**Hand-over after the visit to the wafer plant**

They store and ship 300 mm wafers in closed carriers (FOUP and FOSB), and moisture is spoiling product. They want a free-standing nitrogen purge station that dries one closed carrier at a time, loaded by hand or by overhead hoist. We expect 30 stations a year.

**Carriers.** Up to 426 x 355 x 340 mm, 4 kg empty, 10 kg full. They seat on the SEMI E57 pattern, 900 ±10 mm above the floor. Bottom ports, from the wafer axis (y to the rear): feed at x ±79, y -131; return at x ±79, y 107 (FOSB) or x ±140, y 109 (FOUP). Tags work at 134.2 kHz and face the operator. The hoist talks SEMI E84.

**What it must do**
- Take a 30 L carrier from 45 % to 5 % humidity within 2 minutes, and show that it is dry.
- Never load a carrier with more than 3 kPa, whatever is blocked, and never suck on it.
- Seat an empty carrier, and hold any carrier against a 30 N upward pull.
- On an emergency stop, shut off the nitrogen and start no motion.
- Let no leaked nitrogen gather inside.
- Give a standing operator a touch screen that stays out of the hoist's path.

**Site.** Clean room, 18 to 28 °C. Nitrogen at 0.1 to 0.2 MPa, clean air at 0.5 MPa, 110 to 220 V single phase, and an extraction line that draws 0.5 kPa. Bay 1,100 wide, 950 deep and 2,000 high, plant lines excluded, screen in its working position. At most 100 kg without a carrier. It gets rolled about, and must not tip at 10 degrees.

**Money.** Build cost under €12,000, with no more than €2,000 for dedicated tooling. We are a sheet-metal and machining shop with two fitters, and we cannot coat rubber.

The designer's answer:

## What the carrier allows

A full carrier presses with 10 x 9.81 = 98 N, which is easy to support. The empty one is the hard case. Its 39 N must push down every sprung part under it and still slide it home on three pins.

Drying sets the flow. In a well-mixed volume, t = V/Q x ln(45/5). With 30 L and 50 L/min that is 0.6 x 2.2 = 1.3 min, or 79 s. At 30 L/min it would be 132 s, which is too slow. The gas path is therefore sized for 50 L/min, and the 3 kPa limit must hold at that flow.

## A cabinet built round a 900 mm load plane

The body is 700 x 630 mm and 1,370 high. Gas units sit inside the left side and electrics inside the right. The carrier stands on a stage between two hollow wings, in front of a back wall.

| Choice | Taken | Alternative | Why it loses |
|---|---|---|---|
| Frame | welded 38.1 mm steel tube, 2 mm wall | bolted aluminium profile | 24 member joints would each need brackets and squaring by two fitters; the cost aim favours welding |
| Stage support | two flat bars on the frame, four screw posts | resting on the deck | the flatness of a 2.28 mm sheet would set the carrier's level |
| Sides, rear cover, door | 1.52 mm aluminium | 1.21 mm steel | 1.75 m² in steel adds about 9.5 kg and takes the estimated 92 kg past the mass limit |
| Screen | swinging arm on the right rear post | on the back wall | a 340 mm carrier leaves 130 mm of wall above it; the screen is 269 mm high |
| | | in the console | the slope is only 146 mm long |
| Hold-down | claw on two air slides | weight alone | an empty carrier has about 10 N to spare against a 30 N pull |
| Exhaust | open air break | hose straight to extraction | the plant's 0.5 kPa would reach the carrier |

The arm is 570 mm long. The 4.5 kg computer, 0.67 m out, makes 30 N m, and the arm's own weight brings that to about 40 N m. With the arm swung out sideways, the upper of two M8 bolts holds it 164 mm above the bracket's lower edge, at about 250 N, and steel sleeves keep both bolts from crushing the post.

## Seating, sealing and holding down

The stage is an 18 mm aluminium plate with three E57 pins, six nozzles and six plungers. The plungers report seating and carrier type.

Each nozzle travels 5 mm. Its spring gives 0.30 N/mm x 14.3 mm = 4.3 N when seated, and a plunger gives 0.65 N. All twelve together push up with 6 x 4.3 + 6 x 0.65 = 29.7 N, less than the empty carrier's 39 N. Stiffer springs would seal harder but float it.

Light springs need a soft seal. Each nozzle wears a rubber cap with an 11 mm bead on a 1.8 mm diaphragm. A port 1.5 degrees out of square needs 11 x tan 1.5° = 0.3 mm, and the diaphragm gives 0.6 mm. We cannot coat rubber, so a PTFE-filled compound lets the carrier slide.

The claw rises through an opening in the stage, moves 10 mm forward over the carrier's ledge and pulls down. Two 8 mm bores with 4 mm rods at 0.5 MPa pull with 2 x 37.7 mm² x 0.5 = 37.7 N. The lift stops 1 mm above the ledge, so a harder pull cannot raise the carrier off its 13 mm pins.

## Nitrogen in, no suction back

Feed gas passes a hand valve, regulator, normally closed valve, flow controller and 0.003 µm filter, then a manifold with two check valves. The units join with metal face seals. The flow controller fixes the line's position. The other units' screws float 2 mm each way in 8 mm holes until the seals are tight.

Return gas passes a selector valve with a 12 mm bore, then humidity and oxygen probes in one chamber. Relief valves sit where no closed valve can isolate them: under each feed nozzle (2 kPa) and ahead of each return valve (0.4 kPa).

At the air break, 0.5 kPa draws air at about 29 m/s through a 9 mm throat: 29 m/s x 64 mm² x 0.8 = 89 L/min. That exceeds the 50 L/min coming out, so room air makes up the rest through the windows.

## A stop that moves nothing

The emergency stop and door switch act on a safety relay that cuts only the valves' 24 V. The gas valves spring shut. The clamp's valves have closed centres, so the claw stays where it is. The fan keeps running and draws air from the door's slots to a low grille, which is meant to carry off leaked nitrogen.

## Thirty a year: materials and processes

Flat blanks, folds and short machining jobs need no dedicated tools beyond simple drill jigs. The rubber cap's two-part mould is the only forming tool.

| Pieces | Material | Process | What it asks of the shape |
|---|---|---|---|
| Frame tubes | S235 | saw, drill, weld, powder coat | vent holes in closed tubes; rivet nuts for the sheets |
| Front, console, wings, tower cap | DC01 | laser, fold, powder coat | inside radius equal to the thickness |
| Side panels, rear cover, door | 5052 | laser, fold, powder coat | relieved corners |
| Deck, back wall, inner panels | 5052 | laser, fold, anodise | open flanges |
| Stage plate | 6061 | laser blank, mill, anodise | all seats in one set-up, for the pin pattern |
| Return-gas blocks, clamp parts except the claw, arm joints | 6061 | mill | inside corners to suit the cutter |
| Pins, nozzle holders, plungers | 304 | turn | critical diameters in one chucking |
| Nozzle stems, manifold, feed line | 316L | turn, mill, bend, electropolish | tube-sized stub for a butt weld |
| Antenna window | acetal | mill | a steel hood would block the tag's field |
| Nozzle caps | FKM | compression mould | parting line away from the bead |

Bought in: gas units, slides, valves, sensors, switchgear, 15.6 inch touch computer, signal tower, fan, feet and castors.

## Building order

1. Weld and coat the frame; fit base pan, castors, feet and screw posts.
2. Lower in the assembled gas and electric panels, then fit the bridge between them from the front.
3. Fit deck, back wall, wings, arm bracket, cap and signal tower.
4. Lower in the complete stage and level it.
5. Fit the console, then the arm and computer.
6. Fit the isolator and utility panel, hang the door, and close the skin.

## Against the brief

| Target | Verdict |
|---|---|
| Bay 1,100 x 950 x 2,000 mm | met: about 980 x 817 x 1,753, with screen, air break and floor anchor plates |
| Carrier size | met: 620 mm between the wings for a width of 426, 232 mm from the wafer axis to the back wall for about half of 355 |
| 100 kg | to be weighed: the pieces add up to about 89 kg, and hoses, wiring and paint add an estimated 3, which makes 92; it is rated at 95 |
| 900 ±10 mm, E57 pattern | met: 900, adjustable at the screw posts |
| Ports, tag, E84 | ports met: nozzles on all six positions; 134.2 kHz antenna and 25-pin socket fitted, reading range and handshake with the hoist to be tested |
| 45 to 5 % in 2 minutes | to be tested: 79 s if well mixed; whether the line passes 50 L/min at 0.1 MPa supply has to be worked out; the humidity probe shows the result |
| At most 3 kPa | to be tested: estimates are 0.9 running, 1.2 with the return shut, 2.5 with the carrier's outlets blocked |
| No suction | to be tested: the air break's open windows hold the outlet near room pressure |
| Seat an empty carrier | to be tested: about 10 N left to overcome friction |
| Hold against 30 N | met: the claw's 37.7 N and an empty carrier's 39 N exceed the 30 N pull and the springs' 29.7 N by 17 N |
| Stop without motion | to be tested: only the valves lose power, and the claw's valves then hold it in place |
| No nitrogen gathering | to be tested with the full feed let out inside; nothing reports a stopped fan yet, so it needs an alarm output that shuts off the feed |
| Screen clear of the hoist | not yet met: an estimated 86 mm from the carrier's path at the inward stop, 56 mm if also fully tilted, but the hoist's sway is not known; view and reach for a standing operator, with the screen's centre 1,190 mm up, to be tested |
| No tipping at 10 degrees | to be tested: estimate 12.7 with the arm out |
| Plant supplies | mains met: the power supply takes 100 to 240 V; running at 18 to 28 °C to be tested, and so are shed particles, once the clean room's class has been asked for |
| €12,000 build, €2,000 tooling | not costed; one small mould and some drill jigs |

Trade-offs, two of which still need a change:
- The yoke's inward stop lets the screen turn only 10.5 degrees towards the operator. Another 15 degrees would face the operator more squarely, but would leave 6 mm at full tilt, and a swaying carrier could catch the screen and fall. If the hoist sways by the 56 mm that there are now, or more, the arm's inward stop must move outward.
- If the extraction fails, spent nitrogen leaves through the air break's windows into the room. A vacuum switch on the extraction stub must then shut off the feed. Its port beyond the throat, on a stub that the plant's hose covers, and the way in for its lead have to be worked out.
- Closed-centre valves trap air, so after locking out, the fitter must press their overrides. If that is forgotten, the claw can nip a finger, so locking out must itself empty the cylinders. A way out for their air, which stays shut on an emergency stop, has to be worked out.
- The nozzle hoses are heat-set to their bends, which is one more job for the fitters. Without it each return hose would push its light nozzle sideways with 1.5 N.

The model that follows has no vacuum switch, self-emptying cylinders or fan alarm yet, and they hold up its release. The hoist's sway and the clean room's class are still to be asked for.

design.py (build123d, millimetres) builds the pieces and their assembly, and ends with product, the parts list, where each made piece names the folder of its shop programs. Its other words: bodies: what moves as one, the first standing still; joins: how the copies of a body hold; joints: a tree, each at 0 in the pose drawn; stops: copies that meet at the end of a range; springs: their two ends; order: each copy with the way it comes from, and how far; show: about six seconds of the product at work; carries: the load of its use; yearly: how many are made in a year; spec: the ratings, loads, sizes and flows of such a product; drives: what moves each axis; tools: tool points with their payload; harnesses: wires and cables with their ends, holds and runs, cut to length. Part 1 of 7:

FILE: design.py
"""Nitrogen purge station for 300 mm wafer carriers (FOUP and FOSB)."""

from math import cos, dist, radians, sin, tan

from build123d import *


X, Y, Z = Vector(1, 0, 0), Vector(0, 1, 0), Vector(0, 0, 1)
HERE, CUT, BOTH, TRIPOD = Location(), Mode.SUBTRACT, (-1, 1), (30, 150, 270)


def seat(point, out, across=None):
    """A place whose z points out of a face."""
    return Plane(point, x_dir=across if across is not None else (Y if abs(Vector(out).X) > 0.9 else X), z_dir=out).location


def seats(points, out, on=HERE):
    return [on * seat(p, out) for p in points]


def swung(angle, x, y=0):
    return Vector(x, y).rotate(Axis.Z, angle)


def flank(a, b):
    """The place nearest to the z axis on the upright face from corner a, anticlockwise, to b."""
    out = (Vector(b) - Vector(a)).cross(Z).normalized()
    return seat(out * out.dot(Vector(a)), out, Z)


def square(half, z=0):
    return [(i * half, k * half, z) for i in BOTH for k in BOTH]


# ---------------------------------------------------------------- stock
SHEET, ALU, LIGHT, BRACKET, THICK, SLAB = 1.21, 2.28, 1.52, 3.04, 4.76, 9.53  # gauges
TUBE, SMALL_TUBE, TUBE_WALL, TUBE_R = 38.1, 25.4, 2, 3
CLEAR = {2.5: 2.9, 3: 3.4, 4: 4.5, 5: 5.5, 6: 6.6, 8: 9}
WIDE = {4: 5.3, 5: 6.5}  # clearance where a sheet meets the welded frame or a stack of fittings
PITCH, FINE = {2.5: 0.45, 3: 0.5, 4: 0.7, 5: 0.8, 6: 1, 8: 1.25, 12: 1.75}, 1
HEX_BAR, ROOT_R = 15.875, 3.048  # 5/8 inch across flats; the corner of a bull-nose cutter
CLINCH_HOLE, STANDOFF_D, SPACER_THREAD = {4: 5.4, 5: 6.4}, {3: 4.2, 4: 7.1}, 9
G8, G8_PITCH, G4, G38, G4_PITCH, G2, G2_PITCH = 9.728, 0.907, 13.157, 16.662, 1.337, 20.955, 1.814  # ISO 228 G1/8, G1/4, G3/8 and G1/2
PANEL_HOLE = {12: 12.2, 16: 16.3, 19: 19.2, 22: 22.3, 28: 28.3}  # for a unit's threaded neck; 22.3 is that of IEC 60947-5-1
RING_FREE, RING_T, LUG_T, TOOTHED_T = 1.2, 1, 0.8, 0.6  # sealing rings free and squeezed, ring terminals and their toothed washers
JAW_ROOM = {16: 10, 17: 10, 19: 13, 24: 13}  # height of a hexagon that a body overhangs, by its flats; open jaws are 7.3 to 10.6 thick
CORD, GROOVE_H, GROOVE_W = 1.5, 1.15, 2  # a port's O-ring is squeezed by 23 % and fills 77 % of its groove
SOCKET = {"union": 16, "elbow": 14, "branch": 14, "hand valve": 14, "straight": 13, "nozzle": 12, "small": 10}  # how far a hose goes into each push-in fitting

# ---------------------------------------------------------------- cabinet
WIDTH, DEPTH, HEIGHT = 700, 630, 1370
BOTTOM_Z, SEAM_Z, KNEE_Z, DECK_Z, LOAD_Z = 80, 745.5, 772, 880, 900
SEAM = 1
SIDE_X, FRONT_Y = WIDTH / 2, -DEPTH / 2
SLOPE = 47
DECK_Y, WING_Y, WALL_Y = -192.5, -42, 195  # front edges of deck, wings and back wall
WALL_BACK, WALL_Z = WALL_Y + ALU, 842
WING = 40
HOOD_HALF, HOOD_Z, SLIT_Z = 104.5, 894, 769
CONSOLE_BACK = DECK_Y - 0.5
WINDOW_W, WINDOW_D, WINDOW_Y, WINDOW_T = 158, 63, -235.5, 7
WINDOW_FLANGE, WINDOW_PLAY = (170, 84), 0.4
CAP_SEAM_Z, CAP_FLANGE, UTILITY_TOP = 1348, 30, 230

# ---------------------------------------------------------------- frame
FRAME_X, FRAME_Y, FRAME_TOP = SIDE_X - SHEET, DEPTH / 2 - SHEET, DECK_Z - ALU
POST_X, POST_Y = FRAME_X - TUBE / 2, FRAME_Y - TUBE / 2
INNER_X, INNER_Y = FRAME_X - TUBE, FRAME_Y - TUBE
SILL_Z, RAIL_Z, HEADER_Z = BOTTOM_Z + TUBE / 2, FRAME_TOP - TUBE / 2, 919
LOW_MITRE, HIGH_MITRE = (90 - SLOPE) / 2, SLOPE / 2
KNEE_FOOT_Z = KNEE_Z - 2 - TUBE / 2 * tan(radians(LOW_MITRE))
KNEE_LENGTH = (RAIL_Z - KNEE_FOOT_Z) / sin(radians(SLOPE))
KNEE_HEAD_Y = -POST_Y + KNEE_LENGTH * cos(radians(SLOPE))
CONSOLE_RAIL_Y, VENT_X = -200.3, -180
BEARER_X, BEARER_W, BEARER_T = 110, 25.4, 9.525
BEARER_Y0, BEARER_Y1 = CONSOLE_RAIL_Y + SMALL_TUBE / 2, WALL_Y - TUBE
FOOT_PLATE, FOOT_PLATE_Z, POST_SLEEVE_D, POST_DRAIN = 125, BOTTOM_Z - SLAB, 12.7, 10
PAN_INSET, PAN_GAP = 8, 5  # from the frame's outside and from the foot plates
UP_SLOPE = Vector(0, cos(radians(SLOPE)), sin(radians(SLOPE)))
CORNERS = [(-1, -1), (1, -1), (-1, 1), (1, 1)]

FRONT_POST_AT = {s: Pos(s * POST_X, -POST_Y, BOTTOM_Z) for s in BOTH}
REAR_POST_AT = {s: Pos(s * POST_X, POST_Y, BOTTOM_Z) for s in BOTH}
KNEES = seats([(s * POST_X, -POST_Y, KNEE_FOOT_Z) for s in BOTH], UP_SLOPE)
SIDE_SILL_AT = {s: seat((s * POST_X, -INNER_Y, SILL_Z), Y) for s in BOTH}
DECK_RAIL_AT = {s: seat((s * POST_X, KNEE_HEAD_Y, RAIL_Z), Y) for s in BOTH}
FRONT_SILL_AT, REAR_SILL_AT, SEAM_RAIL_AT, CONSOLE_RAIL_AT, WALL_RAIL_AT, HEADER_AT, TOP_RAIL_AT = RAILS_ACROSS = seats(
    [(-INNER_X, y, z) for y, z in [(-POST_Y, SILL_Z), (POST_Y, SILL_Z), (-POST_Y, SEAM_Z), (CONSOLE_RAIL_Y, FRAME_TOP - SMALL_TUBE / 2),
                                   (WALL_Y - TUBE / 2, RAIL_Z), (POST_Y, HEADER_Z), (POST_Y, CAP_SEAM_Z)]], X)
BEARERS = [Pos(s * BEARER_X, BEARER_Y0, FRAME_TOP - BEARER_T) for s in BOTH]
FOOT_PLATES = [seat((i * FRAME_X, k * FRAME_Y, BOTTOM_Z - SLAB / 2), Z * i * k, X * -i) for i, k in CORNERS]

# ---------------------------------------------------------------- feet and castors
FOOT_X, FOOT_Y, FOOT_D, FOOT_THREAD, FOOT_TOP = 333, 265, 52, 12, 100  # all four feet are wound down until the castors are just clear
ANCHOR_R, ANCHOR_TIP, ANCHOR_REACH, ANCHOR_TURNS = 35, 12, 62, (98, -27, 135, 90)
ANCHOR_HOLE = 11  # M10 floor anchor
CASTOR_X, CASTOR_TRAIL, CASTOR_AXLE, WHEEL_D, CASTOR_HOLES = 254, 22, 45, 50, 21
CASTOR_Y = 230  # the wheel swivels clear of the anchor plate when the foot is wound right up
ANCHORS = [Pos(i * FOOT_X, k * FOOT_Y) * Rot(Z=a) for (i, k), a in zip(CORNERS, ANCHOR_TURNS)]
ANCHOR_SCREWS = [p * Rot(X=180) for p in ANCHORS]
FEET = [p * Pos(Z=THICK) for p in ANCHORS]
FOOT_NUTS = seats([(i * FOOT_X, k * FOOT_Y, FOOT_PLATE_Z) for i, k in CORNERS], -Z)
CASTORS = [Pos(i * CASTOR_X, k * CASTOR_Y, FOOT_PLATE_Z) for i, k in CORNERS]
WHEELS = [p * seat((-CASTOR_TRAIL, 0, -CASTOR_AXLE), Y) for p in CASTORS]
CASTOR_SCREWS = [q for p in CASTORS for q in seats(square(CASTOR_HOLES, -3), -Z, p)]

# ---------------------------------------------------------------- skin and its screws
SEAM_ROW, POST_ROW, SEAM_OFFSET = (-321, -111, 111, 321), (160, 410, 660), 10
FRONT_PANEL_AT = seat((0, -FRAME_Y, BOTTOM_Z), -Y)
SIDE_PANEL_AT = {-1: seat((-FRAME_X - LIGHT, 0, BOTTOM_Z), X), 1: seat((FRAME_X, 0, BOTTOM_Z), X)}
CONSOLE_AT = seat((0, FRONT_Y, KNEE_Z), X)
CHEEKS = [CONSOLE_AT * Pos(Z=x) for x in (-HOOD_HALF, HOOD_HALF - SHEET)]
CONSOLE_RISE = FRAME_TOP + SHEET - KNEE_Z
CONSOLE_RUN = CONSOLE_RISE / tan(radians(SLOPE))
WINDOW_AT = Pos(0, WINDOW_Y, HOOD_Z)
ANTENNA_AT = Pos(0, -240, HOOD_Z - SHEET - WINDOW_T)
DECK_AT = Pos(Z=FRAME_TOP)
WALL_AT = seat((0, WALL_BACK, WALL_Z), -Y)
WING_AT = {s: seat((s * (SIDE_X - WING), (WING_Y + WALL_BACK) / 2, (DECK_Z + HEIGHT) / 2), X * s, Y * s) for s in BOTH}
WING_SIDE_AT = {-1: seat((-SIDE_X, 0, DECK_Z), X), 1: seat((FRAME_X, 0, DECK_Z), X)}
CAP_AT = seat((0, WALL_BACK, HEIGHT), X)
REAR_COVER_AT = seat((0, FRAME_Y + LIGHT, HEADER_Z - TUBE / 2 + SEAM), -Y)
UTILITY_AT = seat((0, DEPTH / 2, BOTTOM_Z), -Y)
PAN_AT = Pos(Z=BOTTOM_Z - LIGHT)

FRONT_TOP_SCREWS = seats([(x, FRONT_Y, SEAM_Z - SEAM_OFFSET) for x in SEAM_ROW], -Y)
FRONT_SCREWS = FRONT_TOP_SCREWS + seats([(s * POST_X, FRONT_Y, z) for s in BOTH for z in POST_ROW] + [(x, FRONT_Y, SILL_Z) for x in (-200, 0, 200)], -Y)
LIP_SCREWS = seats([(x, FRONT_Y, SEAM_Z + SEAM_OFFSET) for x in SEAM_ROW], -Y)
CONSOLE_SCREWS = seats([(x, -202.5, FRAME_TOP + SHEET) for x in (-318, -158, 158, 318)], Z)
DECK_SCREWS = seats([(s * x, y, DECK_Z) for s in BOTH for x, y in ((327, -154), (327, -84), (262, WALL_Y - TUBE / 2))], Z)
WALL_SCREWS = seats([(x, WALL_Y, 1351.5) for x in (-251, 0, 251)], -Y)
WALL_STANDOFFS = [p * Pos(Z=-ALU) * Rot(X=180) for p in WALL_SCREWS]  # in the cap's flange
WINDOW_SCREWS = seats([(x, s * 37, 0) for s in BOTH for x in (-60, 0, 60)], Z, WINDOW_AT)
ANTENNA_SCREWS = seats([(s * 6.5, 0, SHEET + WINDOW_T) for s in BOTH], Z, ANTENNA_AT)
# Screws at the sides, behind and below
SIDE_PATTERN = [(k * POST_Y, z) for k in BOTH for z in POST_ROW] + [(y, SILL_Z) for y in (-180, 0, 180)] + [(y, RAIL_Z) for y in (-170, 40, 250)]
SIDE_SCREWS = [seat((s * (FRAME_X + LIGHT), y, z), X * s) for s in BOTH for y, z in SIDE_PATTERN]
WING_SCREWS = [seat((s * SIDE_X, POST_Y, z), X * s) for s in BOTH for z in (910, 1110, 1350)]
WING_BOLTS = seats([(s * POST_X, y, FRAME_TOP - TUBE_WALL) for s in BOTH for y in (-10, 85)], -Z)
WING_NUTS = [p * Pos(Z=-TUBE_WALL - ALU - SHEET) * Rot(X=180) for p in WING_BOLTS]
WING_TOP_SCREWS = seats([(s * POST_X, WALL_BACK + SHEET, WALL_SCREWS[0].position.Z) for s in BOTH], Y)
WING_TOP_NUTS = [p * seat((0, 0, -2 * SHEET), -Z) for p in WING_TOP_SCREWS]
WALL_SPACERS = seats([(x, WALL_BACK, RAIL_Z) for x in (-240, 0, 240)], Y)
CAP_SCREWS = seats([(x, DEPTH / 2, CAP_SEAM_Z + SEAM_OFFSET) for x in SEAM_ROW], Y)
REAR_SCREWS = seats([(x, FRAME_Y + LIGHT, z) for z in (HEADER_Z, CAP_SEAM_Z - SEAM_OFFSET) for x in SEAM_ROW] + [(s * POST_X, FRAME_Y + LIGHT, 1130) for s in BOTH], Y)
UTILITY_SCREWS = seats([(x, DEPTH / 2, SILL_Z) for x in (-200, 0, 200)] + [(s * POST_X, DEPTH / 2, 205) for s in BOTH], Y)
PAN_SCREWS = seats([(i * x, k * y, BOTTOM_Z - LIGHT) for x, y in ((150, POST_Y), (POST_X, 90)) for i, k in CORNERS], -Z)

# ---------------------------------------------------------------- controls on the right slope
ON_SLOPE = Pos(0, FRONT_Y, KNEE_Z) * Rot(X=SLOPE)
BUTTONS = [ON_SLOPE * Pos(x, s) for s in (97, 57) for x in (185, 235)]  # auto, purge, manual, reset
STOP_AT = ON_SLOPE * Pos(294, 77)
BUTTON_TRAVEL, STOP_TRAVEL = 1.5, 4
BEHIND_SHEET = Pos(Z=-SHEET) * Rot(X=180)

# ---------------------------------------------------------------- sensors in the back wall
EYES = seats([(-70, WALL_Y, 1170), (70, WALL_Y, 959)], -Y)
EYE_D, EYE_PROUD, EYE_THREAD = 12, 1, 8
EYE_FLANGE_D, EYE_FLANGE = 31, 6
SPARE_PORT, SPARE_D = seat((-70, WALL_Y, 959), -Y), 16  # closed by a cap
EYE_SCREWS = [p * Rot(Z=a) * Pos(X=12) for p in (*EYES, SPARE_PORT) for a in TRIPOD]
LACING_GAP, LACING_X, LACING_Z = 20, (-265, 303), (846, 1362)  # their cables are tied to a frame behind the wall
LACING_NOTCH, LACING_WINDOWS = (250, 872), [(-235, 245, 929, 1183), (-235, 245, 1207, 1278)]
LACING_Y = WALL_BACK + LACING_GAP + LIGHT
LACING_AT = seat((0, LACING_Y, 0), -Y)
LACING_SCREWS = [p * Pos(Z=LACING_GAP + LIGHT) for p in WALL_SPACERS + WALL_STANDOFFS]

# ---------------------------------------------------------------- on the cap: signal tower and the hoist's SEMI E84 socket
TOWER_X, TOWER_Y, TOWER_FOOT, TOWER_SPACER_D, TOWER_SPACER_H = 300, 248, 5, 8, 12
TOWER_D, TOWER_BODY, LENS_H, TOWER_RING = 50, 122, 53, 12.7
TOWER_AT, HOIST_SOCKET_AT = Pos(TOWER_X, TOWER_Y, HEIGHT), Pos(-TOWER_X, TOWER_Y, HEIGHT)
LENSES = [TOWER_AT * Pos(Z=TOWER_BODY + k * (LENS_H + TOWER_RING)) for k in range(4)]
TOWER_SPACERS = [TOWER_AT * Rot(Z=a) * Pos(20, 0, TOWER_FOOT) for a in TRIPOD]
TOWER_BRACKET_AT = TOWER_AT * Pos(Z=TOWER_FOOT - TOWER_SPACER_H - THICK)  # the spacers pass through the cap and stand on this tab of the frame
TOWER_BRACKET_HALF, TOWER_BRACKET_NOSE, TOWER_HOLE = 38, 27, 14
TOWER_SCREWS = [p * seat((0, 0, -TOWER_SPACER_H - THICK), -Z) for p in TOWER_SPACERS]
SCREW_LOCKS, HOIST_CUTOUT = seats([(s * 23.5, 0, 0) for s in BOTH], Z, HOIST_SOCKET_AT), (40.6, 10.6)  # IEC 60807-3, shell size 3
SCREW_LOCK_H = 5  # level with the socket's face, so that the plug goes fully home

# ---------------------------------------------------------------- stage: origin on the wafers' axis, in the load plane
STAGE_AT = Pos(0, -37, LOAD_Z)
STAGE_T, STAGE_RIM, STAGE_REBATE, STAGE_HALF, EAR_HALF = 18, 14, 3, 124, 160
STAGE_FRONT, STAGE_BOW, BOW_HALF, EAR_FRONT, STAGE_BACK = -150, 5, 110, 83, 145
FRONT_CORNER, EAR_CORNER, BACK_CORNER, INSIDE_CORNER = 12, 22, 6, 3.5
OPENING_HALF, OPENING_Y0, OPENING_Y1 = 17, 27, 71
PIN_D, PIN_H, PIN_SHOULDER, PIN_TOUCH = 12, 13, 8.14, (4.24, 10.26)  # SEMI E57
PIN_SHANK, PIN_SEAT, PIN_THREAD_TOP, PIN_COUNTERBORE = 8, 7, 1.5, 7.5
PINS = [STAGE_AT * Pos(x, y) for x, y in ((-115, 80), (115, 80), (0, -120))]  # SEMI E57
PIN_SCREWS = [p * seat((0, 0, -12.5), -Z) for p in PINS]
NOZZLES = [STAGE_AT * Pos(s * x, y) for x, y in ((79, -131), (79, 107), (140, 109)) for s in BOTH]  # feed, FOSB return, FOUP return
FLANGE_D, FLANGE_H, HOLDER_D, HOLDER_SEAT, HOLDER_END = 38, 1.5, 30, 13, 45
HOLDER_THREAD, HOLDER_THREAD_END, HOLDER_HOLE, BUSH_SEAT = 16, 28, 16.5, 12
NOZZLE_GUIDE, NOZZLE_BUSH_L = 33, 10  # a bush at each end of the guide: a hose that pushes aside with 1.5 N drags with 0.6 N
NOZZLE_BUSHES = [p * seat((0, 0, z), out) for p in NOZZLES for z, out in ((NOZZLE_GUIDE - HOLDER_END, Z), (-HOLDER_END, -Z))]
DOWEL_D, DOWEL_L, DOWEL_SOCKET, DOWEL_SOCKET_L = 4, 8, 4.2, 4  # a dowel holds each holder against the torque of its nut
DOWEL_AT = seat((11.5, 0, -HOLDER_SEAT), -Z)
DOWELS = [p * DOWEL_AT * Pos(Z=STAGE_T - HOLDER_SEAT) for p in NOZZLES]
RELIEF_W, RELIEF = 2, 1.6  # DIN 76 undercut for a pitch of 1
PAD_D, PAD_BORE, PAD_Z, PAD_H = 25, 6, 0.5, 5.5
PAD_TOP_T, PAD_R, PAD_STRETCH, PAD_GIVE = 1.8, 0.5, 0.6, 0.6  # its top is a diaphragm, which gives so far under the spring
BEAD_D, BEAD_W, BEAD_R, BEAD_APEX, BEAD_H = 11, 3.2, 1.2, 1.2, 0.9  # the sealing bead is a ridge with a rounded crest
CARRIER_SOLE = 2  # SEMI E47.1: a seated carrier's underside, over the load plane
BARB_NECK, BARB_D, BARB_Z, BARB_TOP = 20, 21.2, 1.5, 2.5  # the pad snaps over it
NOZZLE_CLIP, PLUNGER_CLIP, BUSH_CLIP = (8, 1.05), (3.2, 0.7), (9, 1.15)  # DIN 6799 grooves: diameter, width
NOZZLE_COIL, PLUNGER_COIL = (0.7, 14, 3, 20.5), (0.4, 8.6, 5, 16)  # wire, outside, active coils, free length
NOZZLE_SHAFT, NOZZLE_THREAD, NOZZLE_CLIP_Z, SPRING_WELL = 9.94, 8.5, -HOLDER_END - 1, 16
NOZZLE_TRAVEL, NOZZLE_HEAD, NOZZLE_SPRING_FLOOR, NOZZLE_END, NOZZLE_BORE = 5, -1, -11.5, -HOLDER_END - 18, 6
NOZZLE_FLATS, NOZZLE_FLAT_Z = 8, (NOZZLE_CLIP_Z - 7.5, NOZZLE_CLIP_Z - 1.5)  # a spanner holds the stem while its elbow is tightened
ELBOW_BORE, ELBOW_SEAL_D, NOZZLE_MOUTH = 6.2, 8.6, seat((0, 21, -10), Y)
RETURN_TURN = 15  # the return elbows point where their hoses lie at ease
NOZZLE_TAILS = [p * Pos(Z=NOZZLE_END) * Rot(Z=RETURN_TURN * (k > 1)) for k, p in enumerate(NOZZLES)]
TEE_PORT, TEE_THREAD = seat((0, 0, -27), -Z), 8  # each feed has its relief valve right under the nozzle, past the hose's loss
FEED_RELIEFS = [p * TEE_PORT for p in NOZZLE_TAILS[:2]]
PLUNGERS = [STAGE_AT * Pos(x, y) for x, y in ((-88, 39), (-18, -92), (-69, -92), (69, -92), (-29.5, -122.5), (29.5, -122.5))]  # two seating, four info pads
PLUNGER_D, PLUNGER_TOP, COLLAR_D, COLLAR_H = 9, 6.5, 16, 1.5
PLUNGER_TRAVEL, PLUNGER_HEAD, PLUNGER_FLOOR, PLUNGER_END, BUSH_END = 5, -2.5, -15, -26.3, -20.5
PLUNGER_TAIL, PLUNGER_NECK, PLUNGER_GUIDE, PLUNGER_CLIP_Z, BUSH_PRESS = 4, 6, 4.2, BUSH_END - 0.6, 0.09
SPACER_H, BOARD_T = 20, 1.6
BOARD_SPACER, WALL_SPACER = (3, 5.5, SPACER_H, 6), (4, 7, LACING_GAP, 12)  # thread, flats, height, stud
SPACERS = seats([(x, y, -STAGE_T) for x, y in ((-70, 45), (-70, -35), (-45, -98), (45, -98))], -Z, STAGE_AT)
SENSOR_BOARD = [(-42, -134), (42, -134), (42, -105), (80, -105), (80, -62), (-58, -62), (-58, 52), (-95, 52), (-95, -105), (-42, -105)]
SENSOR_BOARD_AT = STAGE_AT * Pos(Z=-STAGE_T - SPACER_H - BOARD_T)
SENSOR_BOARD_SCREWS = [p * Pos(Z=SPACER_H + BOARD_T) for p in SPACERS]
JACK_LENGTH, JACK_HEAD, JACK_THREAD = 32, 5, 12
JACKS = seats([(s * BEARER_X, y, -STAGE_T - JACK_LENGTH) for s in BOTH for y in (-100, 132)], -Z, STAGE_AT)
JACK_NUTS = seats([(p.position.X, p.position.Y, FRAME_TOP - BEARER_T) for p in JACKS], -Z)

# ---------------------------------------------------------------- carrier clamp, screwed with thread locker
LIFT, REACH = 20, 10
SLIDE_BASE, SLIDE_HALF, SLIDE_BODY, SLIDE_H = 40, 20, 16, 24
TABLE_HOLES = [(x, s * 12) for x in (28, 42) for s in BOTH]
CLAMP_WALL, CLAMP_FOOT, CARRIER_WALL, CARRIER_LEG = 8, 30, 6, 42
NECK_FOOT, NECK_FOOT_HALF, NECK_HALF, NECK_T, NECK_SHOULDER = 5, 17, 13, 10, 10
CLAW_HALF, CLAW_NOSE, CLAW_HEEL, CLAW_T, CLAW_LEAD = 14.5, -33, 7, 7, 1.5
LEDGE_Z = 9  # the carrier's hold-down ledge; the lift ends 1 mm above it, so a pulled carrier cannot climb its pins
LIFT_AT = STAGE_AT * seat((0, 109, -138), -Y, Z)
REACH_AT = STAGE_AT * seat((0, 77, -76), Z, -Y)
CLAW_AT = STAGE_AT * Pos(0, 62, -3)
CLAMPED = LOAD_Z + LEDGE_Z + CLAW_T - CLAW_AT.position.Z
CLAMP_BRACKET_AT = Pos(0, LIFT_AT.position.Y, LOAD_Z - STAGE_T)
NECK_AT = Pos(0, CLAW_AT.position.Y, REACH_AT.position.Z + SLIDE_H)
CLAMP_BRACKET_SCREWS = seats([(s * 12, 21, -CLAMP_WALL) for s in BOTH], -Z, CLAMP_BRACKET_AT)
LIFT_SCREWS = seats([(x, 0, -CLAMP_WALL) for x in (10, SLIDE_BASE + LIFT - 10)], -Z, LIFT_AT)
REACH_SCREWS = seats([(x, 0, -CARRIER_WALL) for x in (10, SLIDE_BASE + REACH - 10)], -Z, REACH_AT)
CARRIER_SCREWS = seats([(x, y, SLIDE_H + CARRIER_WALL) for x, y in TABLE_HOLES], Z, LIFT_AT)
NECK_SCREWS = seats([(x, y, SLIDE_H + NECK_FOOT) for x, y in TABLE_HOLES], Z, REACH_AT)
CLAW_SCREWS = seats([(s * 8, 0, 0) for s in BOTH], Z, CLAW_AT)
THROTTLES = [at * seat((x, SLIDE_HALF, 8), Y, to) for at, stroke, to in ((LIFT_AT, LIFT, Z - X), (REACH_AT, REACH, -Z)) for x in (10, SLIDE_BASE + stroke - 10)]
SENSOR_SLOT_Z = 13
STROKE_SENSORS = [at * seat(((SLIDE_BASE + stroke) / 2, s * SLIDE_HALF, SENSOR_SLOT_Z), Y * s) for at, stroke, s in ((LIFT_AT, LIFT, 1), (REACH_AT, REACH, -1))]

# ---------------------------------------------------------------- monitor and arm
MONITOR_W, MONITOR_H, MONITOR_D, SCREEN_W, SCREEN_H = 420, 269, 55, 344, 194
MONITOR_Z, MONITOR_TURN, VESA = 1190, -10.5, 100  # VESA MIS-D 100
ARM_Z, ARM_LENGTH, ARM_HEADING, BAR_PITCH = 1240, 570, -87.5, 57
SLEEVE_R, SLEEVE_HALF, SLEEVE_FLAT, WELD_HALF, SLEEVE_CHAMFER, HEEL_RELIEF = 20, 47, 22, 17, 2.5, 8
LUG_IN, LUG_OUT, LUG_R, CLEVIS_BACK, ARM_BRACKET_HALF = 48, 60, 22, 32, 88
PIVOT_D, PIVOT_THREAD, PIVOT_HEX, ARM_BUSH_D, END_PLAY, TILT_BORE = 16, 8, 19.05, 18, 0.2, 8.1
ARM_SWING, SWIVEL, TILT = 90, (0, 100), 15  # at its inward stop the monitor is 86 clear of a 426 x 355 carrier and its way up, 56 if fully tilted
BRACKET_SWEEP, YOKE_SWEEP = (180 - ARM_HEADING - ARM_SWING, ARM_SWING), (90 + MONITOR_TURN - ARM_HEADING + SWIVEL[0], SWIVEL[1] - SWIVEL[0])  # of each clevis round its sleeve: start, angle
DRAG_HOLES = [flank((SLEEVE_FLAT, WELD_HALF), swung(start, LUG_R, -LUG_R)) for start, _ in (BRACKET_SWEEP, YOKE_SWEEP)]
PIVOT_PLAY, DRAG_PAD_D, DRAG_PAD_L, DRAG_THREAD, DRAG_SCREW_L, LOCK_SCREW_L = 0.04, 6.35, 3.5, 8, 8, 12  # both screws go in with thread locker
WIDE_WASHER_T, DISC_T, DISC_CONE = 2, 1, 0.15
KNUCKLE, KNUCKLE_HALF, TILT_OFFSET, PIVOT_HEAD, PIVOT_STUD = 16, 12, 50, 5, 13
MONITOR_PLATE, TILT_EAR_ROOT, TILT_EAR_NOSE, TILT_EAR_TIP, TILT_EAR_HOLE = 118, 24, 12, 10, 8.5
TILT_GAP = KNUCKLE * (cos(radians(TILT)) + sin(radians(TILT)))
ARM_BRACKET_AT = Pos(FRAME_X + CLEVIS_BACK, POST_Y, ARM_Z)
ARM_AT = ARM_BRACKET_AT * Rot(Z=ARM_HEADING)
SLEEVES = [ARM_AT, ARM_AT * Pos(X=ARM_LENGTH) * Rot(Z=180)]
BARS = seats([(SLEEVE_FLAT, 0, s * BAR_PITCH / 2) for s in BOTH], X, ARM_AT)
BAR_VENT = seat((0, -SMALL_TUBE / 2, 25), -Y)  # for welding
ARM_BUSHES = [p * seat((0, 0, s * SLEEVE_HALF), Z * s) for p in SLEEVES for s in BOTH]
DRAG_PADS = [p * hole * Pos(Z=(PIVOT_D - PIVOT_PLAY) / 2 - hole.position.length) for p, hole in zip(SLEEVES, DRAG_HOLES)]
DRAG_SCREWS = [p * Pos(Z=DRAG_PAD_L + DRAG_SCREW_L) for p in DRAG_PADS]
LOCK_HOLE = seat((LUG_R, 0, (LUG_IN + LUG_OUT) / 2), X)  # a set screw keeps the pin from turning with the drag pad
PIVOT_NUTS = [p * seat((0, 0, -LUG_OUT - WIDE_WASHER_T), -Z) for p in SLEEVES]
YOKE_AT = Pos(SLEEVES[1].position) * Rot(Z=90 + MONITOR_TURN)
PIVOT_LOCKS = [p * LOCK_HOLE * Pos(Z=(PIVOT_D - PIVOT_PLAY) / 2 + LOCK_SCREW_L - LUG_R) for p in (ARM_BRACKET_AT, YOKE_AT)]
TILT_AT = YOKE_AT * seat((-TILT_OFFSET, 0, KNUCKLE - LUG_OUT), -Y)
EAR_OUT = KNUCKLE_HALF + WIDE_WASHER_T + BRACKET
DISC_SPRINGS = seats([(0, 0, -EAR_OUT - k * DISC_T) for k in range(2)], -Z, TILT_AT)  # nested, they press with 2500 N
MONITOR_AT = YOKE_AT * seat((-TILT_OFFSET - TILT_GAP - BRACKET, 0, MONITOR_Z - ARM_Z), -X, -Y)
MONITOR_SCREWS = seats(square(VESA / 2, -BRACKET), -Z, MONITOR_AT)
MONITOR_POWER, MONITOR_DATA = seats([(s * 14, -96, 28) for s in BOTH], -Z, MONITOR_AT)
ARM_TIES, ARM_BUNDLE = [ARM_AT * seat((x, 0, -BAR_PITCH / 2), X) for x in range(85, 446, 90)], 9.2  # round the lower bar and the cables under it
ARM_BOLTS = seats([(-LUG_R, 0, s * 76) for s in BOTH], X, ARM_BRACKET_AT)
ARM_NUTS = [p * Pos(Z=LUG_R - CLEVIS_BACK - TUBE - 1.6) * Rot(X=180) for p in ARM_BOLTS]
GROMMET_AT, GROMMET_HOLE = seat((SIDE_X, 240, 1100), X), 28

# ---------------------------------------------------------------- rear door and utility panel
DOOR_W, DOOR_H, DOOR_DEPTH, DOOR_Z = 617, 666, 18, 565
DOOR_AT = seat((0, FRAME_Y, DOOR_Z), -Y)
JAMB_W, JAMB_DEPTH, THRESHOLD = 16, DOOR_DEPTH + BRACKET, 14  # strips on the frame and a fold of the utility panel stand behind the door's rim
JAMB_Y, JAMB_Z0, JAMB_Z1 = FRAME_Y - JAMB_DEPTH, UTILITY_TOP + THRESHOLD + SEAM, HEADER_Z - TUBE / 2
JAMBS = seats([(s * (INNER_X - JAMB_W / 2), JAMB_Y, (JAMB_Z0 + JAMB_Z1) / 2) for s in BOTH], -Y)
LINTEL_AT = seat((0, JAMB_Y, JAMB_Z1 - JAMB_W / 2), -Y)
SEAL_W, SEAL_T, SEAL_MARGIN = 9, 5, 0.7  # soft foam on them; the rim sinks 2 mm into it, face on, with about 30 N at the latch
PULL_AT, PULL_CENTRES, PULL_D, PULL_H, PULL_THREAD = seat((270, FRAME_Y, DOOR_Z + 120), Y), 96, 10, 35, 10
PULL_SCREWS = seats([(0, s * PULL_CENTRES / 2, -LIGHT) for s in BOTH], -Z, PULL_AT)
INLET_AT, INLET_SLOT, INLET_GRID = DOOR_AT * Pos(Y=240), (60, 4), (75, 10, 4, 6)  # the fan draws its air through these slots and a mat
MAT_L, MAT_W, MAT_T, FILTER_L, FILTER_W, FILTER_H, FILTER_STUD_X = 340, 76, 10, 344, 80, 10.5, 160
FILTER_AT = INLET_AT * seat((0, 0, LIGHT + FILTER_H), -Z)
FILTER_STUDS = [INLET_AT * Pos(s * FILTER_STUD_X) for s in BOTH]
FILTER_NUTS = [p * Pos(Z=LIGHT + FILTER_H) for p in FILTER_STUDS]
LEAF_T = 5
HINGES = [Pos(-INNER_X + 1, FRAME_Y + LEAF_T, DOOR_Z + s * 230) for s in BOTH]
HINGE_POST_SCREWS = [q for p in HINGES for q in seats([(-16, 0, s * 15) for s in BOTH], Y, p)]
HINGE_DOOR_SCREWS = [q for p in HINGES for q in seats([(16, 0, s * 15) for s in BOTH], Y, p)]
DOOR_NUTS = [p * Pos(Z=-LEAF_T - LIGHT) * Rot(X=180) for p in HINGE_DOOR_SCREWS]
LATCH_AT = seat((PULL_AT.position.X, FRAME_Y, DOOR_Z), Y)
CAM_Z, CAM_RAMP = -JAMB_DEPTH - LIGHT, 2.5
KEEPER_AT, KEEPER_W, KEEPER_HALF = seat((INNER_X, FRAME_Y - DOOR_DEPTH, DOOR_Z), -Y), 16, 40
DOOR_SWITCH_AT, DOOR_SWITCH_H, DOOR_SWITCH_L, DOOR_SWITCH_NOSE = seat((240, 283.5, JAMB_Z1), -Z), 30, 30, 6
TAPPET_AT, TAPPET_TRAVEL = DOOR_SWITCH_AT * seat((0, -DOOR_SWITCH_NOSE, 23), -Y), 5
DOOR_SWITCH_SCREWS = seats([(s * 11, 0, DOOR_SWITCH_H) for s in BOTH], Z, DOOR_SWITCH_AT)
UTILITY_Z, NITROGEN_Z, AIR_Z, EXHAUST_Z, BULKHEAD_IN = 172, 202, 134, 168, 32
BULKHEADS = seats([(x, DEPTH / 2, z) for x, z in ((-290, NITROGEN_Z), (-290, AIR_Z), (-255, EXHAUST_Z))], Y)
BULKHEAD_OUT, BREAK_STUD, BREAK_RELIEF, BREAK_ROOT = 12, 13, 3, 18.4
AIR_BREAK_AT, BREAK_D, BREAK_L, BREAK_WINDOW, BREAK_THROAT, BREAK_THROAT_END = BULKHEADS[2] * Pos(Z=BULKHEAD_OUT), 31, 26, 16, 9, 28
BREAK_STUB_D, BREAK_STUB_L, BREAK_STUB_BORE = 19.05, 25, 15  # the plant's exhaust hose is clipped on this 3/4 inch stub
BREAK_WINDOWS = [Rot(Z=a) * seat((BREAK_D / 2, 0, BREAK_L / 2), X) for a in (0, 90)]
FAN_AT, GRILLE_R, GRILLE_SLOT, GRILLE_ROWS = seat((150, FRAME_Y, UTILITY_Z), -Y), 37, 4, range(-28, 29, 7)
FAN_T, FAN_HOLES = 25, 35.75
FAN_SCREWS, FAN_NUTS = seats(square(FAN_HOLES, -SHEET), -Z, FAN_AT), seats(square(FAN_HOLES, FAN_T), Z, FAN_AT)
GLAND_AT, LAN_AT = seats([(x, DEPTH / 2, UTILITY_Z) for x in (235, 285)], Y)
ISOLATOR_RECESS, ISOLATOR_WINDOW, ISOLATOR_PLATE, ISOLATOR_HALF = 3, 50, (90, 110), 24  # on a plate in the frame; its knob passes through the right side
ISOLATOR_PLATE_AT = seat((FRAME_X - ISOLATOR_RECESS - BRACKET, INNER_Y, FRAME_TOP - TUBE), X)
ISOLATOR_AT = seat((FRAME_X - ISOLATOR_RECESS, 243, 805), X)  # IEC 60204-1: 0.6 to 1.9 m over the floor
ISOLATOR_SCREWS = seats(square(18), Z, ISOLATOR_AT)
# Earth studs, each on a spot that is masked from the coat: for the cord, the panel and the door's bond they are welded to the frame; the last is in the door.
EARTH_STUDS = seats([(ISOLATOR_PLATE_AT.position.X, y, 755) for y in (198, 222)], -X) + seats([(-POST_X, INNER_Y, 430), (-262, FRAME_Y - LIGHT, 570)], -Y)
EARTH_STUD_L, EARTH_NUT_H = 16, 4.7
STUD_LUGS = [p * Pos(Z=TOOTHED_T) for p in EARTH_STUDS]  # each ring lies between two toothed washers
EARTH_WASHERS, EARTH_NUTS = EARTH_STUDS + [p * Pos(Z=LUG_T) for p in STUD_LUGS], [p * Pos(Z=LUG_T + TOOTHED_T) for p in STUD_LUGS]

# ---------------------------------------------------------------- inner panels: x along the panel, y the height over the floor
PANEL_W, PANEL_Y, PANEL_Z0, PANEL_Z1 = 330, -15, 85, 872
PANEL_X, PANEL_FRONT, PANEL_REAR = INNER_X - ALU, PANEL_Y - PANEL_W / 2, PANEL_Y + PANEL_W / 2
PANEL_FLANGE, REAR_FLANGE, REAR_FLANGE_L = 25, 30, 712  # the rear one turns outward, between sill and deck rail
GAS = seat((-PANEL_X, PANEL_Y, 0), X, Y)
ELECTRIC = seat((PANEL_X, PANEL_Y, 0), -X, -Y)
PANEL_MIDDLE = Pos(0, (PANEL_Z0 + PANEL_Z1) / 2, -ALU)
PANEL_SCREWS = [on * Pos(s * 135, z, shelf) for on in (GAS, ELECTRIC) for s in BOTH for z, shelf in ((SILL_Z, 0), (RAIL_Z, LIGHT))]
# One screw of each sheet has a toothed washer, which bites through the coat and earths it
BONDED = {"M5 bonding washer": [*PANEL_SCREWS[::4], FRONT_SCREWS[-2], LIP_SCREWS[0], *SIDE_SCREWS[3::len(SIDE_PATTERN)], *WING_SCREWS[::3], CAP_SCREWS[0], REAR_SCREWS[0],
                                UTILITY_SCREWS[1]],
          "M4 bonding washer": [PAN_SCREWS[0], DECK_SCREWS[2], WALL_SCREWS[2]]}
SHELF_Z, SHELF_L, SHELF_W, SHELF_H = 835, 300, 62, 35  # lines hang under a shelf on each panel, and under a tray from one to the other
SHELVES = [on * Pos(Y=SHELF_Z) for on in (GAS, ELECTRIC)]
TRAY_Y, TRAY_Z, TRAY_L, TRAY_W, TRAY_H, TRAY_TAB = -70, SHELF_Z - LIGHT, 532, 38, 10, 24
TRAY_AT = Pos(0, TRAY_Y, TRAY_Z)
TRAY_SCREWS = seats([(i * (TRAY_L / 2 - 9), k * 8, 0) for i in BOTH for k in BOTH], -Z, TRAY_AT)
TRAY_NUTS = [p * Pos(Z=-2 * LIGHT) * Rot(X=180) for p in TRAY_SCREWS]
BRIDGE = seat((0, PANEL_FRONT, 0), Y, -X)  # joins the two panels; it carries the clamp's valves and the lines between them
BRIDGE_W, BRIDGE_Z0, BRIDGE_Z1, BRIDGE_FLANGE = 610, 460, 750, 24
SENSOR_LANE, VALVE_LANE, AIR_LANE = 485, 620, 715
BRIDGE_AT = BRIDGE * seat((0, (BRIDGE_Z0 + BRIDGE_Z1) / 2, 0), -Z, -X)
BRIDGE_SCREWS = seats([(i * (INNER_X - 17), y, LIGHT) for i in BOTH for y in (-130, 0, 130)], Z, BRIDGE_AT)
BRIDGE_NUTS = [p * Pos(Z=-LIGHT - ALU) * Rot(X=180) for p in BRIDGE_SCREWS]
HOSE_X, HOSE_ROOT_Y, HOSE_TIE_Y, HOSE_MARGIN = -14, PANEL_FRONT - 14, -56, 10  # a bracket on the bridge's upper flange holds the lift's hoses
HOSE_BRACKET_AT = Pos(HOSE_X, (HOSE_ROOT_Y + HOSE_TIE_Y) / 2, BRIDGE_Z1)
HOSE_SCREWS = seats([(HOSE_X + s * 8, HOSE_ROOT_Y, BRIDGE_Z1 + LIGHT) for s in BOTH], Z)
HOSE_NUTS = [p * Pos(Z=-2 * LIGHT) * Rot(X=180) for p in HOSE_SCREWS]

# Gas stick, joined by 1/4 face seals; nitrogen flows upward
SEAL_THREAD, SEAL_PITCH, SEAL_BORE, GASKET_T, GAS_AXIS = 14.29, 1.411, 4.6, 0.7, 12.7
STICK_X, STICK_START, STICK_RAIL_T, STICK_RAIL_W, STICK_RAIL_L = 90, 215, 15.875, 31.75, 335
STICK_LENGTHS = {"hand valve": 72, "regulator": 94, "shut-off": 72, "controller": 124, "filter": 100}
STICK_ENDS = [STICK_START + sum(list(STICK_LENGTHS.values())[:k + 1]) + k * GASKET_T for k in range(len(STICK_LENGTHS))]
STICK = {name: GAS * Pos(STICK_X, end - length / 2, STICK_RAIL_T) for (name, length), end in zip(STICK_LENGTHS.items(), STICK_ENDS)}
STICK_FEET = {"hand valve": (9, 9), "regulator": (9, 9), "shut-off": (9, 9), "controller": (9, 34.5)}
STICK_SCREWS = [STICK[name] * seat((s * x, s * y, -STICK_RAIL_T - ALU), -Z) for name, (x, y) in STICK_FEET.items() for s in BOTH]
STICK_THREAD = ALU + STICK_RAIL_T + 8  # from the panel's back to the end of the thread in a unit
# The flow controller locates the stick. The other screws float 2 each way under large washers: each seal closes by 0.18, and units, bend and welds stray by 1.
FLOATING_SCREWS, DATUM_SCREWS, FLOAT_HOLE, FLOAT_WASHER = STICK_SCREWS[:-2], STICK_SCREWS[-2:], 8, (4.3, 15, 1.2)
STICK_RAIL_AT = GAS * Pos(STICK_X, STICK_START + 15)
GASKETS = seats([(STICK_X, end, STICK_RAIL_T + GAS_AXIS) for end in STICK_ENDS], Y, GAS)
WELD_GLAND_AT, WELD_GLAND = GASKETS[-1] * Pos(Z=GASKET_T), 33
HANDLE_Z, HANDLE_PIN, BALL_R = 50, 8, 7
HANDLE_AT, FLOW_SOCKET = STICK["hand valve"] * Pos(Z=HANDLE_Z), seat((-21, -15, 100), -X)
LINE_D, LINE_WALL, LINE_R, LINE_RISE, LINE_RUN, WELD_STUB = 6.35, 0.9, 19, 35, 47, 13  # the manifold's stub has the tube's section, for an orbital butt weld
LINE_AT = WELD_GLAND_AT * Pos(Z=WELD_GLAND)
BLOCK_AXIS, BLOCK_H = STICK_RAIL_T + GAS_AXIS, 41
MANIFOLD_L, MANIFOLD_HALF, CHAMBER_L, CHAMBER_HALF, RETURN_BLOCK_L, RETURN_BLOCK_HALF = 85, 12.5, 164, 21, 62, 17.5
MANIFOLD_AT = GAS * Pos(STICK_X - LINE_RUN - WELD_STUB - MANIFOLD_L / 2, STICK_ENDS[-1] + GASKET_T + WELD_GLAND + LINE_RISE)
CHAMBER_AT = GAS * Pos(-54, 412)
CHAMBER_AXIS, HUMIDITY_THREAD, OXYGEN_THREAD, GALLERY = 22, 12, 16, 7
PORT_DEPTH, PORT_THREAD, PROBE_DEPTH, INLET_DEPTH, FEED_GALLERY_L, RETURN_GALLERY_L = 17, 10, 19, 28, 71, 154
FEED_PORTS = [MANIFOLD_AT * seat((x, s * MANIFOLD_HALF, BLOCK_AXIS), Y * s) for x, s in ((-4, 1), (20, 1), (-16, -1))]  # left, right, bypass
VALVE_H, COIL_END, RETURN_BORE, BRANCH_H, BRANCH_HALF, FITTING_H, CHECK_VALVE_H = 66, 52, 12, 42, 9, 17, 28
RETURN_PLACES = 21, -20, -64  # bypass, FOSB, FOUP: the gas of each passes both probes on its way to the exhaust
RETURN_VALVES = [CHAMBER_AT * seat((x, CHAMBER_HALF, CHAMBER_AXIS), Y, Z) for x in RETURN_PLACES]
RETURN_PORTS = [p * Pos(Z=VALVE_H) for p in RETURN_VALVES]
# Ahead of its valve, and so always open to the carrier, each return has a block with a relief valve and a pressure sensor.
RETURN_BLOCKS = [CHAMBER_AT * Pos(x, CHAMBER_HALF + VALVE_H + RETURN_BLOCK_L / 2) for x in RETURN_PLACES[1:]]
BLOCK_OUTLETS, BRANCHES = [p * Rot(X=180) for p in RETURN_PORTS[1:]], [p * Pos(Z=RETURN_BLOCK_L) for p in RETURN_PORTS[1:]]
RELIEF_VALVES, CARRIER_SENSORS = ([p * Pos(0, y, BLOCK_H) for p in RETURN_BLOCKS] for y in (-12, 16))
FEED_SENSOR_AT = MANIFOLD_AT * seat((-MANIFOLD_L / 2, 0, BLOCK_AXIS), -X)
HUMIDITY_AT, OXYGEN_AT = CHAMBER_AT * Pos(29, 0, BLOCK_H), CHAMBER_AT * Pos(60, 0, BLOCK_H)
EXHAUST_PORT = CHAMBER_AT * seat((CHAMBER_L / 2, 0, CHAMBER_AXIS), X, -Y)
AIR_VALVES_AT, AIR_COILS = BRIDGE * Pos(0, AIR_LANE), -57
MANIFOLD_SCREWS, CHAMBER_SCREWS, AIR_VALVE_SCREWS = (seats([(s * x, 0, -t) for s in BOTH], -Z, at)
                                                     for at, x, t in ((MANIFOLD_AT, 35, ALU), (CHAMBER_AT, 48, ALU), (AIR_VALVES_AT, 20, LIGHT)))
RETURN_SCREWS = [p * seat((0, s * 20, -ALU), -Z) for p in RETURN_BLOCKS for s in BOTH]
AIR_SET_AT, AIR_SET_HALF, AIR_SET_AXIS = GAS * Pos(-110, 240), 20, seat((0, 0, 24), Y)  # filter and regulator for the clamp's air
AIR_SET_SCREWS = seats([(s * 13, 0, -ALU) for s in BOTH], -Z, AIR_SET_AT)
AIR_PORTS = [AIR_SET_AT * AIR_SET_AXIS * seat((-s * AIR_SET_HALF, 0, 0), X * -s, Z * s) for s in BOTH]  # in from below, out upward
DUMP_AT, DUMP_L, DUMP_BALL_Z, DUMP_NECK = AIR_PORTS[0], 48, 26, 20  # a lockable valve ahead of it shuts the air off and vents the clamp's supply
DUMP_KNOB_AT = DUMP_AT * seat((0, -DUMP_NECK, DUMP_BALL_Z), -Y, Z)
AIR_ELBOWS = [DUMP_AT * Pos(Z=DUMP_L), AIR_PORTS[1]]
ELBOW_MOUTH, EXHAUST_MOUTH = seats([(23, 0, 18), (33, 0, 24)], X)
G8_PORTS, G4_PORTS = [*FEED_PORTS, FEED_SENSOR_AT, *CARRIER_SENSORS, DUMP_AT, *AIR_ELBOWS, *FEED_RELIEFS], [RETURN_VALVES[0], RETURN_PORTS[0]]
G38_PORTS = RETURN_VALVES[1:] + BLOCK_OUTLETS + BRANCHES + RELIEF_VALVES

# Electric panel
DIN_W, DIN_H, ROW_X, ROW_LENGTH = 35, 7.5, 15, 270  # EN 60715 rail
RAIL_Y, DUCT_Y = (275, 485), (170, 380, 590)
RAILS, DUCTS = ([ELECTRIC * Pos(ROW_X, y) for y in heights] for heights in (RAIL_Y, DUCT_Y))
DUCT_W, DUCT_H, DUCT_SLOTS, LID_T = 25, 40, 20, 1.3
RISER_X, RISER_LENGTH = -138, DUCT_Y[2] - DUCT_Y[0] + DUCT_W
RISER_AT = ELECTRIC * Pos(RISER_X, DUCT_Y[1]) * Rot(Z=90)
RAIL_SCREWS = [p * Pos(s * 129, 0, 1) for p in RAILS for s in BOTH]
DUCT_SCREWS = [p * Pos(s * 100, 0, 1.5) for p in DUCTS for s in BOTH] + [RISER_AT * Pos(x, 0, 1.5) for x in (-180, 0, 180)]
RAIL_NUTS = [p * Pos(Z=-t - ALU) * Rot(X=180) for screws, t in ((RAIL_SCREWS, 1), (DUCT_SCREWS, 1.5)) for p in screws]
TERMINAL_W, SHOULDER, SHOULDER_W, COMB_ROW = 5.2, 0.72, 14, 4

RAIL_UNITS = {  # row, place along it, then width, height, depth and the poles on each shoulder
    "Earth terminal": (0, -115, TERMINAL_W, 48, 47, 1), "Breaker": (0, -84, 36, 85, 76, 2), "Line filter": (0, -43.5, 45, 85, 58, 4),
    "Power supply": (0, 50, 40, 125, 120, 4), "Fuse terminal": (0, 78.6, TERMINAL_W, 48, 47, 1), "Terminal": (0, 83.8, TERMINAL_W, 48, 47, 1),
    "Safety relay": (1, -95.1, 45, 76, 111, 7), "Controller": (1, -24, 90, 100, 82, 16), "Analogue module": (1, 43.5, 45, 100, 82, 8), "Tag reader": (1, 95.1, 45, 90, 66, 6)}
ON_RAIL = {name: RAILS[row] * Pos(x) for name, (row, x, *_) in RAIL_UNITS.items()}
FRONT_OF = {name: ON_RAIL[name] * Pos(Z=sizes[4]) for name, sizes in RAIL_UNITS.items()}
EARTH_TERMINALS, TERMINALS = ([ON_RAIL[name] * Pos(k * TERMINAL_W) for k in range(n)] for name, n in (("Earth terminal", 3), ("Terminal", 7)))
COMBS = [FRONT_OF["Fuse terminal"] * Pos(k * TERMINAL_W, s * COMB_ROW) for k, s in enumerate(BOTH)]  # the fuse feeds the even terminals; the odd ones are 0 V
END_CLAMPS = [p * Pos(s * 120.6) for p in RAILS for s in BOTH] + [ON_RAIL["Power supply"] * Pos(s * 23) for s in BOTH]  # two keep the supply's cooling gaps
END_CLAMPS += [ON_RAIL["Line filter"] * Pos(RAIL_UNITS["Line filter"][2] / 2 + 3)]
STATUS_LAMPS, LAMP_PITCH = {"Power supply": 2, "Safety relay": 3, "Controller": 8, "Tag reader": 4}, 7
STRIPS, STRIP_H = {"Power supply": "Supply terminals"}, 16  # moulded shoulders of a metal case
RIBBON_SOCKETS, DATA_SOCKETS = [Pos(s * 22, 24) for s in BOTH], seats([(-25, RAIL_UNITS["Controller"][3] / 2, z) for z in (15, 31)], Y)
RIBBON_W, RIBBON_T, CLIP_BASE, CLIP_HALF = 33, 0.95, 2, 7
RIBBON_CLIPS = [ELECTRIC * Pos(ROW_X + RAIL_UNITS["Controller"][1] + p.position.X, DUCT_Y[2], DUCT_H + LID_T) for p in RIBBON_SOCKETS]
ANALOGUE_SOCKETS = [Pos(11 * BOTH[k % 2], 11.5 * (2.5 - k)) for k in range(6)]

# The two boards and the pins of their plugs
STANDOFF_H, INTERFACE_W, INTERFACE_H, BOARD_HOLE = 10, 220, 140, 3.2
INTERFACE_AT = ELECTRIC * Pos(-5, 730, STANDOFF_H - ALU)
INTERFACE_SCREWS = [INTERFACE_AT * Pos(x, y, BOARD_T) for x in (-105, -35, 35, 105) for y in (-65, 0, 65) if y or abs(x) > 35]
STANDOFFS = [p * Pos(Z=-BOARD_T - STANDOFF_H) for p in INTERFACE_SCREWS]
V24, V_LOADS, V_VALVES, V_SENSORS, V_COMPUTER, V_CONTROL, V0 = "+24V", "+24V_LOADS", "+24V_VALVES", "+24V_SENSORS", "+24V_PC", "+24V_CONTROL", "GND"
PAD_NETS, CLAMP_NETS = ["SEAT_1", "SEAT_2", "PAD_A", "PAD_B", "PAD_C", "PAD_D"], ["CLAW_DOWN", "CLAW_UP", "CLAW_BACK", "CLAW_OUT"]
EYE_NETS, KEY_NETS = ["PRESENT_1", "PRESENT_2"], ["AUTO", "PURGE", "MANUAL", "RESET"]
COIL_NETS = {"shut-off": ["SHUT_OFF"], "return 1": ["BYPASS"], "return 2": ["FOSB"], "return 3": ["FOUP"], "lift": ["RAISE", "LOWER"], "reach": ["EXTEND", "RETRACT"]}
VALVE_NETS, TOWER_NETS = sum(COIL_NETS.values(), []), ["RED", "GREEN", "AMBER", "BLUE", "BUZZER"]
LAMP_NETS, BUS_NETS, SAFETY_NETS = [f"{key}_LAMP" for key in KEY_NETS], ["RS485_A", "RS485_B"], ["S11", "S12", "S21", "S22", "S33", "S34"]
HOIST_OUT, HOIST_IN = {"L_REQ": 1, "U_REQ": 2, "READY": 4, "HO_AVBL": 7, "ES": 8}, {"VALID": 14, "CS_0": 15, "TR_REQ": 18, "BUSY": 19, "COMPT": 20}  # SEMI E84 pins
HOIST_PINS = HOIST_OUT | HOIST_IN | {V_SENSORS: 23, V0: 24, "SIGNAL_COM": 25}
STAGE_PINS = [V_SENSORS, V0, *PAD_NETS, *CLAMP_NETS]
